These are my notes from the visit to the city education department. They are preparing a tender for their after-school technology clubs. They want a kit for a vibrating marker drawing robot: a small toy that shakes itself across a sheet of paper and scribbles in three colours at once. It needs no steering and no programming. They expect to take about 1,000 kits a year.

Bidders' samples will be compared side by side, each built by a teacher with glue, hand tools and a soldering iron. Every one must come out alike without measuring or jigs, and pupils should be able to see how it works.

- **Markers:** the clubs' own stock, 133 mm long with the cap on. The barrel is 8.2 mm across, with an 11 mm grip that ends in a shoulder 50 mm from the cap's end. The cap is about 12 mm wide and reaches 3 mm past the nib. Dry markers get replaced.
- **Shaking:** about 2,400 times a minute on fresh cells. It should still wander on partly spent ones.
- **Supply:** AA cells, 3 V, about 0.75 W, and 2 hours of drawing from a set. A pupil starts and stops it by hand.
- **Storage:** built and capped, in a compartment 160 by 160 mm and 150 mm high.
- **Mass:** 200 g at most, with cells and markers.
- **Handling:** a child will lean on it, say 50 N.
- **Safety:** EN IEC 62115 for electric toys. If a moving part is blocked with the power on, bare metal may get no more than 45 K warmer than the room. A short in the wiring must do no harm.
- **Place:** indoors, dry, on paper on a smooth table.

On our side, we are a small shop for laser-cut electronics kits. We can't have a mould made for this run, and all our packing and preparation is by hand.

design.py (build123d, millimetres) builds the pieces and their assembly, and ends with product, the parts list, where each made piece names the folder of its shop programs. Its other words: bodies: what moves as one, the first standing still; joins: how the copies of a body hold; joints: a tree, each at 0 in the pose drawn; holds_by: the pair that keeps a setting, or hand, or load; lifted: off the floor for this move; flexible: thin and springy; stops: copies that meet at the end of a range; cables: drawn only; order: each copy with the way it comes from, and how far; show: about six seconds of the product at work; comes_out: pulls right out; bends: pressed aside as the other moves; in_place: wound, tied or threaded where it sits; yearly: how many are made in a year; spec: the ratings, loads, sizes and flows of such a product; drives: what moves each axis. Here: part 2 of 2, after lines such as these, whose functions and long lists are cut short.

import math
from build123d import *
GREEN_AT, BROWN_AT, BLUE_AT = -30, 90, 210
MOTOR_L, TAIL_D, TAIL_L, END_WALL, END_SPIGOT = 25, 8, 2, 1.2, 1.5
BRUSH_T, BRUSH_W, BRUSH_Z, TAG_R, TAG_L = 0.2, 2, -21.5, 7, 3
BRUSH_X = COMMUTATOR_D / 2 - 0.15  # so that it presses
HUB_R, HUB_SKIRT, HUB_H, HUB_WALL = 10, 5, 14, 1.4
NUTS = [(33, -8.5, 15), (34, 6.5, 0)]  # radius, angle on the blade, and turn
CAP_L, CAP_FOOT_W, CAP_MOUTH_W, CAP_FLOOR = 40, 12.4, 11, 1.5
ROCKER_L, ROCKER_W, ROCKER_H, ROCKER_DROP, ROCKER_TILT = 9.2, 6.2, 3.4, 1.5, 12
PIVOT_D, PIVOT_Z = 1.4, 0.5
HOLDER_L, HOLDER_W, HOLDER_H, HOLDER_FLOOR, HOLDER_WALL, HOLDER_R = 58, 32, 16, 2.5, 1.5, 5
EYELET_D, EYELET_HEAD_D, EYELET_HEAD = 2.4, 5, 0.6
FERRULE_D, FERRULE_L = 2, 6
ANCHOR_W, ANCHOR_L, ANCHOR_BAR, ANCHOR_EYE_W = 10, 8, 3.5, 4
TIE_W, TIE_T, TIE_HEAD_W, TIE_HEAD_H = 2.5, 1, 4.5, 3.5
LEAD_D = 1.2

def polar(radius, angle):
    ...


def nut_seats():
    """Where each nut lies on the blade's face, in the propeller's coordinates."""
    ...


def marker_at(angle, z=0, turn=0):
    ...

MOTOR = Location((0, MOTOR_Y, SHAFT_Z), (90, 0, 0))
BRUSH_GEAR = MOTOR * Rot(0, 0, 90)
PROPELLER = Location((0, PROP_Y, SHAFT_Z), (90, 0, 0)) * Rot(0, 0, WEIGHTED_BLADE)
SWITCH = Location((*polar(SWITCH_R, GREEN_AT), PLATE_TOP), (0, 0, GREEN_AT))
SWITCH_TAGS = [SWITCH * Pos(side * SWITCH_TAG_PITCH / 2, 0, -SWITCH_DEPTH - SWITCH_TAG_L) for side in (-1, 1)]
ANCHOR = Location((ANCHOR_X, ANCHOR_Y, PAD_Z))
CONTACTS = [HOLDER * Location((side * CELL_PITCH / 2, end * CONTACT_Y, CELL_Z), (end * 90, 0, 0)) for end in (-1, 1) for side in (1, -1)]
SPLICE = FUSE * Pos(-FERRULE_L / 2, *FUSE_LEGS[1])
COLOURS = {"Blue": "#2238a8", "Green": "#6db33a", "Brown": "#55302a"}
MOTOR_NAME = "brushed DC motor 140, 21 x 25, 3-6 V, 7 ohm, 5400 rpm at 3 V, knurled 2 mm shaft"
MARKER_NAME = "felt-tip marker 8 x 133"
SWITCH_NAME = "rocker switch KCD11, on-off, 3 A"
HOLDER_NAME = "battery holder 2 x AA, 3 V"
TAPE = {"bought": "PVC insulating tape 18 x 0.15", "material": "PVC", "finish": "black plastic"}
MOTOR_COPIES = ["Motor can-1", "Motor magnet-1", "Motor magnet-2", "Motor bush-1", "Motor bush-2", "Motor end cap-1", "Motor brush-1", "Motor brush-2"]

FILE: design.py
ROTOR_COPIES = ["Motor shaft-1", "Rotor core-1", "Rotor coil-1", "Rotor coil-2", "Rotor coil-3", "Commutator-1"]
WRAPS = {"Blue": "Left tape wrap-1", "Green": "Right tape wrap-1", "Brown": "Rear tape wrap-1"}
UP, DOWN, FORE, AFT = [0, 0, 1], [0, 0, -1], [0, -1, 0], [0, 1, 0]


def mdf(folder):
    return {"folder": folder, "material": "MDF", "finish": "MDF"}


def unit(name, material, finish, grams):
    return {"bought": name, "material": material, "finish": finish, "grams": grams}


def spot(place, x=0, y=0, z=0):
    return tuple((place * Pos(x, y, z)).position)


def lead(colour, *points):
    """A lead on the frame, smooth through its points."""
    way = [Vector(point) for point in points]
    headings = [(way[min(k + 1, len(way) - 1)] - way[max(k - 1, 0)]).normalized() for k in range(len(way))]
    return {"d": LEAD_D, "finish": f"{colour} plastic", "through": [["frame", list(point), list(heading)] for point, heading in zip(way, headings)]}


def into_splice():
    return [spot(SPLICE, x) for x in (-FERRULE_L, -FERRULE_L / 2 - 1, 0)]


def under_tie():
    """The way of the fuse's lead under the ear's bar, toward the left."""
    return [spot(ANCHOR, x, 0, -LEAD_D / 2) for x in (ANCHOR_W / 2, TIE_W, 0, -TIE_W, -ANCHOR_W / 2)]


MOTOR_TAGS = [spot(BRUSH_GEAR * Rot(0, 0, turn), BRUSH_X, BRUSH_W / 2 - TAG_R, -MOTOR_L - TAG_L) for turn in (0, 180)]
HOLDER_MINUS = spot(CONTACTS[1], z=-HOLDER_WALL - 2 * EYELET_HEAD)

product = {
    "name": "Pinta Robot, vibrating marker drawing robot kit",
    "yearly": 1000,
    "pieces": {
        "Lower plate": mdf("lower_plate"),
        "Deck": mdf("deck"),
        "Under plate": mdf("under_plate"),
        "Holder pad": mdf("holder_pad"),
        "Tie post": mdf("tie_post"),
        "Deck key": mdf("deck_key"),
        "Front motor plate": mdf("front_motor_plate"),
        "Rear motor plate": mdf("rear_motor_plate"),
        "Top spacer": mdf("top_spacer"),
        "Motor key": mdf("motor_key"),
        "Motor yoke": mdf("motor_yoke"),
        "Shoulder ring": mdf("shoulder_ring"),
        "Propeller": unit("four-blade hobby propeller 80 mm, push-on for a 2 mm shaft", "PA6", "#c02a26 plastic", 6.8),
        "Unbalance nut": {"bought": "ISO4032 M4", "finish": "zinc steel"},
        "Glue bead": unit("clear two-part epoxy glue", "epoxy", "clear", 0.1),
        "Motor can": unit(MOTOR_NAME, "steel DC01", "zinc steel", 6.5),
        "Motor magnet": unit(MOTOR_NAME, "ferrite", "dark grey plastic", 2.6),
        "Motor bush": unit(MOTOR_NAME, "sintered bronze", "bronze", 0.2),
        "Motor end cap": unit(MOTOR_NAME, "PA6", "#e8e2c0 plastic", 0.8),
        "Motor brush": {**unit(MOTOR_NAME, "phosphor bronze", "brass", 0.05), "flexible": True},
        "Motor shaft": unit(MOTOR_NAME, "hardened shaft steel", "steel", 1),
        "Rotor core": unit(MOTOR_NAME, "electrical steel M400-50A", "steel", 3),
        "Rotor coil": unit(MOTOR_NAME, "copper", "copper", 0.7),
        "Commutator": unit(MOTOR_NAME, "copper", "copper", 0.3),
        "Suppression capacitor": unit("ceramic disc capacitor 100 nF 50 V", "ceramic", "#c8843c plastic", 0.1),
        **{f"{name} {part}": unit(MARKER_NAME, material, f"{colour} plastic", grams) for name, colour in COLOURS.items()
           for part, material, grams in (("marker", "PP", 2.3), ("plug", "PP", 0.2), ("nib", "felt", 0.2), ("cap", "PP", 1.5))},
        "Ink reservoir": unit(MARKER_NAME, "felt", "white felt", 2.2),
        "Left tape wrap": TAPE,
        "Right tape wrap": TAPE,
        "Rear tape wrap": TAPE,
        "Left tape skirt": TAPE,
        "Right tape skirt": TAPE,
        "Tape band": TAPE,
        "Rear tape collar": TAPE,
        "Fuse tape": TAPE,
        "Splice": unit("crimp splice ferrule 2 x 6", "copper", "copper", 0.1),
        "Resettable fuse": unit("radial PTC resettable fuse 6 V, 0.9 A hold, 1.8 A trip", "epoxy", "#d8b020 plastic", 0.3),
        "Cable tie": unit("cable tie 2.5 x 100", "PA6", "black plastic", 0.1),
        "Cell strap": unit("hook-and-loop strap 10 x 120", "fabric", "black fabric", 0.7),
        "Switch body": unit(SWITCH_NAME, "PA6", "black plastic", 1.2),
        "Switch rocker": unit(SWITCH_NAME, "PA6", "black plastic", 0.3),
        "Switch tag": unit(SWITCH_NAME, "brass C260", "brass", 0.06),
        "Cell holder": unit(HOLDER_NAME, "PP", "black plastic", 7),
        "Holder contact": unit(HOLDER_NAME, "brass C260", "nickel", 0.2),
        "Holder bridge": unit(HOLDER_NAME, "brass C260", "nickel", 0.2),
        "Holder spring": {**unit(HOLDER_NAME, "spring steel", "nickel", 0.1), "flexible": True},
        "AA cell": {"bought": "CELL AA", "grams": 23},
        "Holder screw": {"bought": "WOOD 3x10", "finish": "zinc steel"},  # forms its own tight thread in the pad, which locks it
    },
    "bodies": {
        "frame": ["Lower plate-1"],
        "rotor": [*ROTOR_COPIES, "Propeller-1", "Glue bead-1", "Unbalance nut-1", "Unbalance nut-2"],
        "rocker": ["Switch rocker-1"],
        **{f"{name.lower()} cap": [f"{name} cap-1"] for name in COLOURS},
    },
    "joins": [
        # Wood glue
        ["Under plate-1", "Lower plate-1", "glue"],
        ["Holder pad-1", "Under plate-1", "glue"],
        ["Holder pad-2", "Holder pad-1", "glue"],
        ["Deck-1", "Lower plate-1", "glue"],
        ["Deck-2", "Deck-1", "glue"],
        ["Tie post-1", "Lower plate-1", "glue"],
        ["Front motor plate-1", "Lower plate-1", "glue"],
        ["Rear motor plate-1", "Lower plate-1", "glue"],
        ["Deck key-1", "Tie post-1", "glue"],
        ["Top spacer-1", "Front motor plate-1", "glue"],
        ["Top spacer-1", "Rear motor plate-1", "glue"],
        ["Motor key-1", "Front motor plate-1", "glue"],
        ["Motor key-1", "Rear motor plate-1", "glue"],
        ["Motor yoke-1", "Front motor plate-1", "glue"],
        ["Motor yoke-1", "Rear motor plate-1", "glue"],
        # The seats take the turning force, 12 N at the front (0.2 MPa); the yoke stops the motor both ways and against turning
        ["Motor can-1", "Front motor plate-1", "press"],
        ["Motor can-1", "Rear motor plate-1", "press"],
        # On the motor's tags and shaft
        ["Suppression capacitor-1", "Motor brush-1", "solder"],
        ["Suppression capacitor-1", "Motor brush-2", "solder"],
        ["Rotor core-1", "Motor shaft-1", "press"],
        ["Commutator-1", "Motor shaft-1", "press"],
        ["Propeller-1", "Motor shaft-1", "press"],  # on the knurl, with the shaft's rear end supported
        # Epoxy on the roughened blade: each nut pulls 1.6 N on about 80 square mm
        ["Glue bead-1", "Propeller-1", "glue"],
        ["Unbalance nut-1", "Glue bead-1", "glue"],
        ["Unbalance nut-2", "Glue bead-1", "glue"],
        *[[wrap, f"{name} marker-1", "glue"] for name, wrap in WRAPS.items()],  # the tape's own adhesive
        *[[wrap, "Lower plate-1", "press"] for wrap in WRAPS.values()],
        *[[f"Shoulder ring-{n}", wrap, "glue"] for n, wrap in enumerate(WRAPS.values(), 1)],  # the tape is wound hard down on the ring, and shuts it in on the shoulder
        ["Rear tape collar-1", "Brown marker-1", "press"],  # the stretched tape squeezes the grip
        *[["Rear tape collar-1", f"Holder pad-{n}", "press"] for n in (1, 2)],
        *[[f"{side} tape skirt-1", under, "glue"] for side in ("Left", "Right") for under in (f"{side} tape wrap-1", "Lower plate-1")],  # the tape's own adhesive
        # The bands are wound on, and stick by their own adhesive
        ["Tape band-1", "Blue marker-1", "tie"],
        ["Tape band-2", "Brown marker-1", "tie"],
        # Switch and supply
        ["Switch body-1", "Lower plate-1", "snap"],
        ["AA cell-1", "Cell holder-1", "snap"],
        ["AA cell-2", "Cell holder-1", "snap"],
        ["Cell strap-1", "Cell holder-1", "tie"],  # closed by its hook-and-loop lap, so that no hop shakes a cell out
        ["Cable tie-1", "Holder pad-1", "tie"],
        ["Cable tie-1", "Holder pad-2", "tie"],
        # The fuse sits on the plus contact, ahead of every lead; the cable tie takes the pull of the lead in its splice
        ["Resettable fuse-1", "Holder contact-1", "solder"],
        ["Splice-1", "Resettable fuse-1", "crimp"],
        ["Fuse tape-1", "Resettable fuse-1", "glue"],  # the tape sticks poorly to the holder, so the fuse and splice carry it
        ["Fuse tape-1", "Splice-1", "glue"],
    ],
    "joints": [
        {"name": "propeller", "type": "hinge", "on": "frame", "moves": "rotor", "at": spot(MOTOR), "axis": FORE},
        {"name": "switch", "type": "hinge", "on": "frame", "moves": "rocker", "at": spot(SWITCH, z=PIVOT_Z), "axis": [*polar(1, GREEN_AT + 90), 0],
         "range": [0, 2 * ROCKER_TILT], "holds_by": ["Switch rocker-1", "Switch body-1"]},
        *[{"name": f"{name.lower()} cap", "type": "slide", "on": "frame", "moves": f"{name.lower()} cap", "at": spot(marker_at(angle, CAP_L)), "axis": DOWN,
           "range": [0, CAP_L], "comes_out": True, "lifted": True, "holds_by": [f"{name} cap-1", f"{name} marker-1"]} for name, angle in zip(COLOURS, (BLUE_AT, GREEN_AT, BROWN_AT))],
    ],
    "bends": [[f"Motor brush-{n}", "Commutator-1"] for n in (1, 2)],
    "stops": [{"joint": "switch", "at": end, "between": ["Switch rocker-1", "Switch body-1"]} for end in (0, 2 * ROCKER_TILT)],
    # Direct drive. Blades, bushes and hops take 1.4 mN m x (rpm / 3000) squared. The fine winding (4.7 mN m per A, 1.6 mN m stalled)
    # meets that at 2400 rpm with 0.9 mN m, within its rated 1.0, and with 0.4 W of heat in the copper. The nuts' 50 g mm then pull with
    # 3.2 N, twice the weight; the tips lift from 1700 rpm, and cells that are down to 2.4 V still give 2000.
    "drives": [{"joint": "propeller", "by": ["Motor can-1", "Motor shaft-1"], "rated": 0.001, "peak": 0.0016, "speed": 14400, "brake": False}],
    # One rail: 3 V from two AA cells in series, 0.24 A running and 0.39 A stalled, on leads of 24 AWG soldered to the tags.
    # Holder plus > fuse soldered to it > switch > motor > holder minus. The fuse cuts the 5 A of a short and resets itself.
    # A blocked propeller is made safe by the winding's own resistance: 1.1 W cold and 0.95 W warm raise the can by 32 to 38 K
    # in still air (34 to 40 K/W), under the 45 K that a toy's bare metal may reach, and nothing that holds the motor softens.
    # The switch is the stop; there is no board, brake or sensor.
    "cables": [
        lead("red", spot(SWITCH_TAGS[1], z=1), (36, -17, 44), (24, -15, 42.5), (8, -14, 42.5), (-5, -12.5, 43), *under_tie(), (-23, -11.25, 43.4), (-25.8, -10.3, 42.7),
             (-27, -8, 41.1), (-25.8, -5.7, 39.4), (-23, -4.75, 38.8), *into_splice()),
        lead("red", spot(SWITCH_TAGS[0], z=1), (30, -15, 45.5), (25, -10.5, 48), (23.8, -9, 54), (23.5, -8, 60),
             (21, -3, 69), (17, 4.5, 77), (11, 7, 81), MOTOR_TAGS[0]),
        lead("black", MOTOR_TAGS[1], (-3, 7, 74), (4, 8, 71), (14, 3, 67), (20.5, -6, 62), (22.2, -9, 54), (21.5, -9.5, 47), (19, -10.5, 40.5), (14, -10.5, 36), (9.5, -8, 34.5), HOLDER_MINUS),
    ],
    "order": [
        {"put": ["Lower plate-1"]},
        {"put": ["Tie post-1"], "from": DOWN, "travel": 25},
        {"put": ["Deck-1"], "from": UP, "travel": 20},
        {"put": ["Deck-2"], "from": UP, "travel": 20},
        {"put": ["Deck key-1"], "from": AFT, "travel": 8},
        {"group": "motor unit", "steps": [
            {"put": ["Motor yoke-1"]},
            {"put": MOTOR_COPIES + ROTOR_COPIES, "from": UP, "travel": 15},
            {"put": ["Rear motor plate-1"], "from": AFT, "travel": 20},
            {"put": ["Top spacer-1"], "from": FORE, "travel": 10},
            {"put": ["Front motor plate-1"], "from": FORE, "travel": 20},
            {"put": ["Suppression capacitor-1"], "from": AFT, "travel": 10},
        ]},
        {"put": ["@motor unit"], "from": UP, "travel": 30},
        {"put": ["Motor key-1"], "from": FORE, "travel": 20},
        {"put": ["Under plate-1"], "from": DOWN, "travel": 10},
        # The holder's screws and a taped marker through the rear rings keep the pad in line while its glue sets
        {"put": ["Holder pad-1"], "from": DOWN, "travel": 10},
        {"put": ["Holder pad-2"], "from": DOWN, "travel": 10},
        {"put": ["Switch body-1", "Switch rocker-1", "Switch tag-1", "Switch tag-2"], "from": UP, "travel": 20},
        {"put": ["Cell holder-1", *[f"Holder contact-{n}" for n in (1, 2, 3, 4)], "Holder bridge-1", "Holder spring-1", "Holder spring-2"], "from": DOWN, "travel": 20},
        {"put": ["Holder screw-1", "Holder screw-2"], "from": DOWN, "travel": 30},
        {"group": "spliced fuse", "steps": [
            {"put": ["Resettable fuse-1"]},
            {"put": ["Splice-1"], "from": [-1, 0, 0], "travel": 8},
        ]},
        {"put": ["@spliced fuse"], "from": FORE, "travel": 10},
        {"put": ["Fuse tape-1"], "in_place": "wound"},
        {"put": ["Cable tie-1"], "in_place": "tied"},
        {"group": "weighted propeller", "steps": [  # glued in our shop, with a template
            {"put": ["Propeller-1"]},
            {"put": ["Glue bead-1"], "in_place": "poured"},
            *[{"put": [f"Unbalance nut-{n}"], "from": list(Plane(PROPELLER * seat).z_dir), "travel": 15} for n, seat in enumerate(nut_seats(), 1)],
        ]},
        {"put": ["@weighted propeller"], "from": FORE, "travel": 20},
        *[step for n, name in enumerate(COLOURS, 1) for step in (
            {"group": f"taped {name.lower()} marker", "steps": [
                {"put": [f"{name} marker-1", f"{name} plug-1", f"{name} nib-1", f"Ink reservoir-{n}"]},
                {"put": [f"Shoulder ring-{n}"], "from": UP, "travel": 85},
                {"put": [WRAPS[name]] + ["Rear tape collar-1"] * (name == "Brown"), "in_place": "wound"},
            ]},
            {"put": [f"@taped {name.lower()} marker"], "from": DOWN, "travel": 90},
            {"put": [f"{name} cap-1"], "from": DOWN, "travel": CAP_L})],
        {"put": ["Left tape skirt-1", "Right tape skirt-1"], "in_place": "wound"},
        {"put": ["Tape band-1", "Tape band-2"], "in_place": "wound"},
        {"put": ["AA cell-1", "AA cell-2"], "from": DOWN, "travel": 20},
        {"put": ["Cell strap-1"], "in_place": "tied"},  # it is laid in the pad's slot before the holder goes on, and closed now
    ],
    "show": [
        {"move": {f"{name.lower()} cap": CAP_L for name in COLOURS}, "seconds": 1},
        {"move": {"switch": 2 * ROCKER_TILT}, "seconds": 0.5},
        {"move": {"propeller": 2880}, "seconds": 4, "steady": True},
        {"move": {"switch": 0, "propeller": 3240}, "seconds": 1},
    ],
    "spec": {"grams": 155, "volts": 3, "watts": 0.75, "run_hours": 2, "rpm": 2400, "use": "toy, indoor",
             "loads": [{"on": "Propeller-1", "newtons": 5, "way": DOWN, "at": spot(PROPELLER, NUTS[0][0], z=HUB_SKIRT)}, {"on": "Deck-2", "newtons": 50, "way": DOWN}]},
}
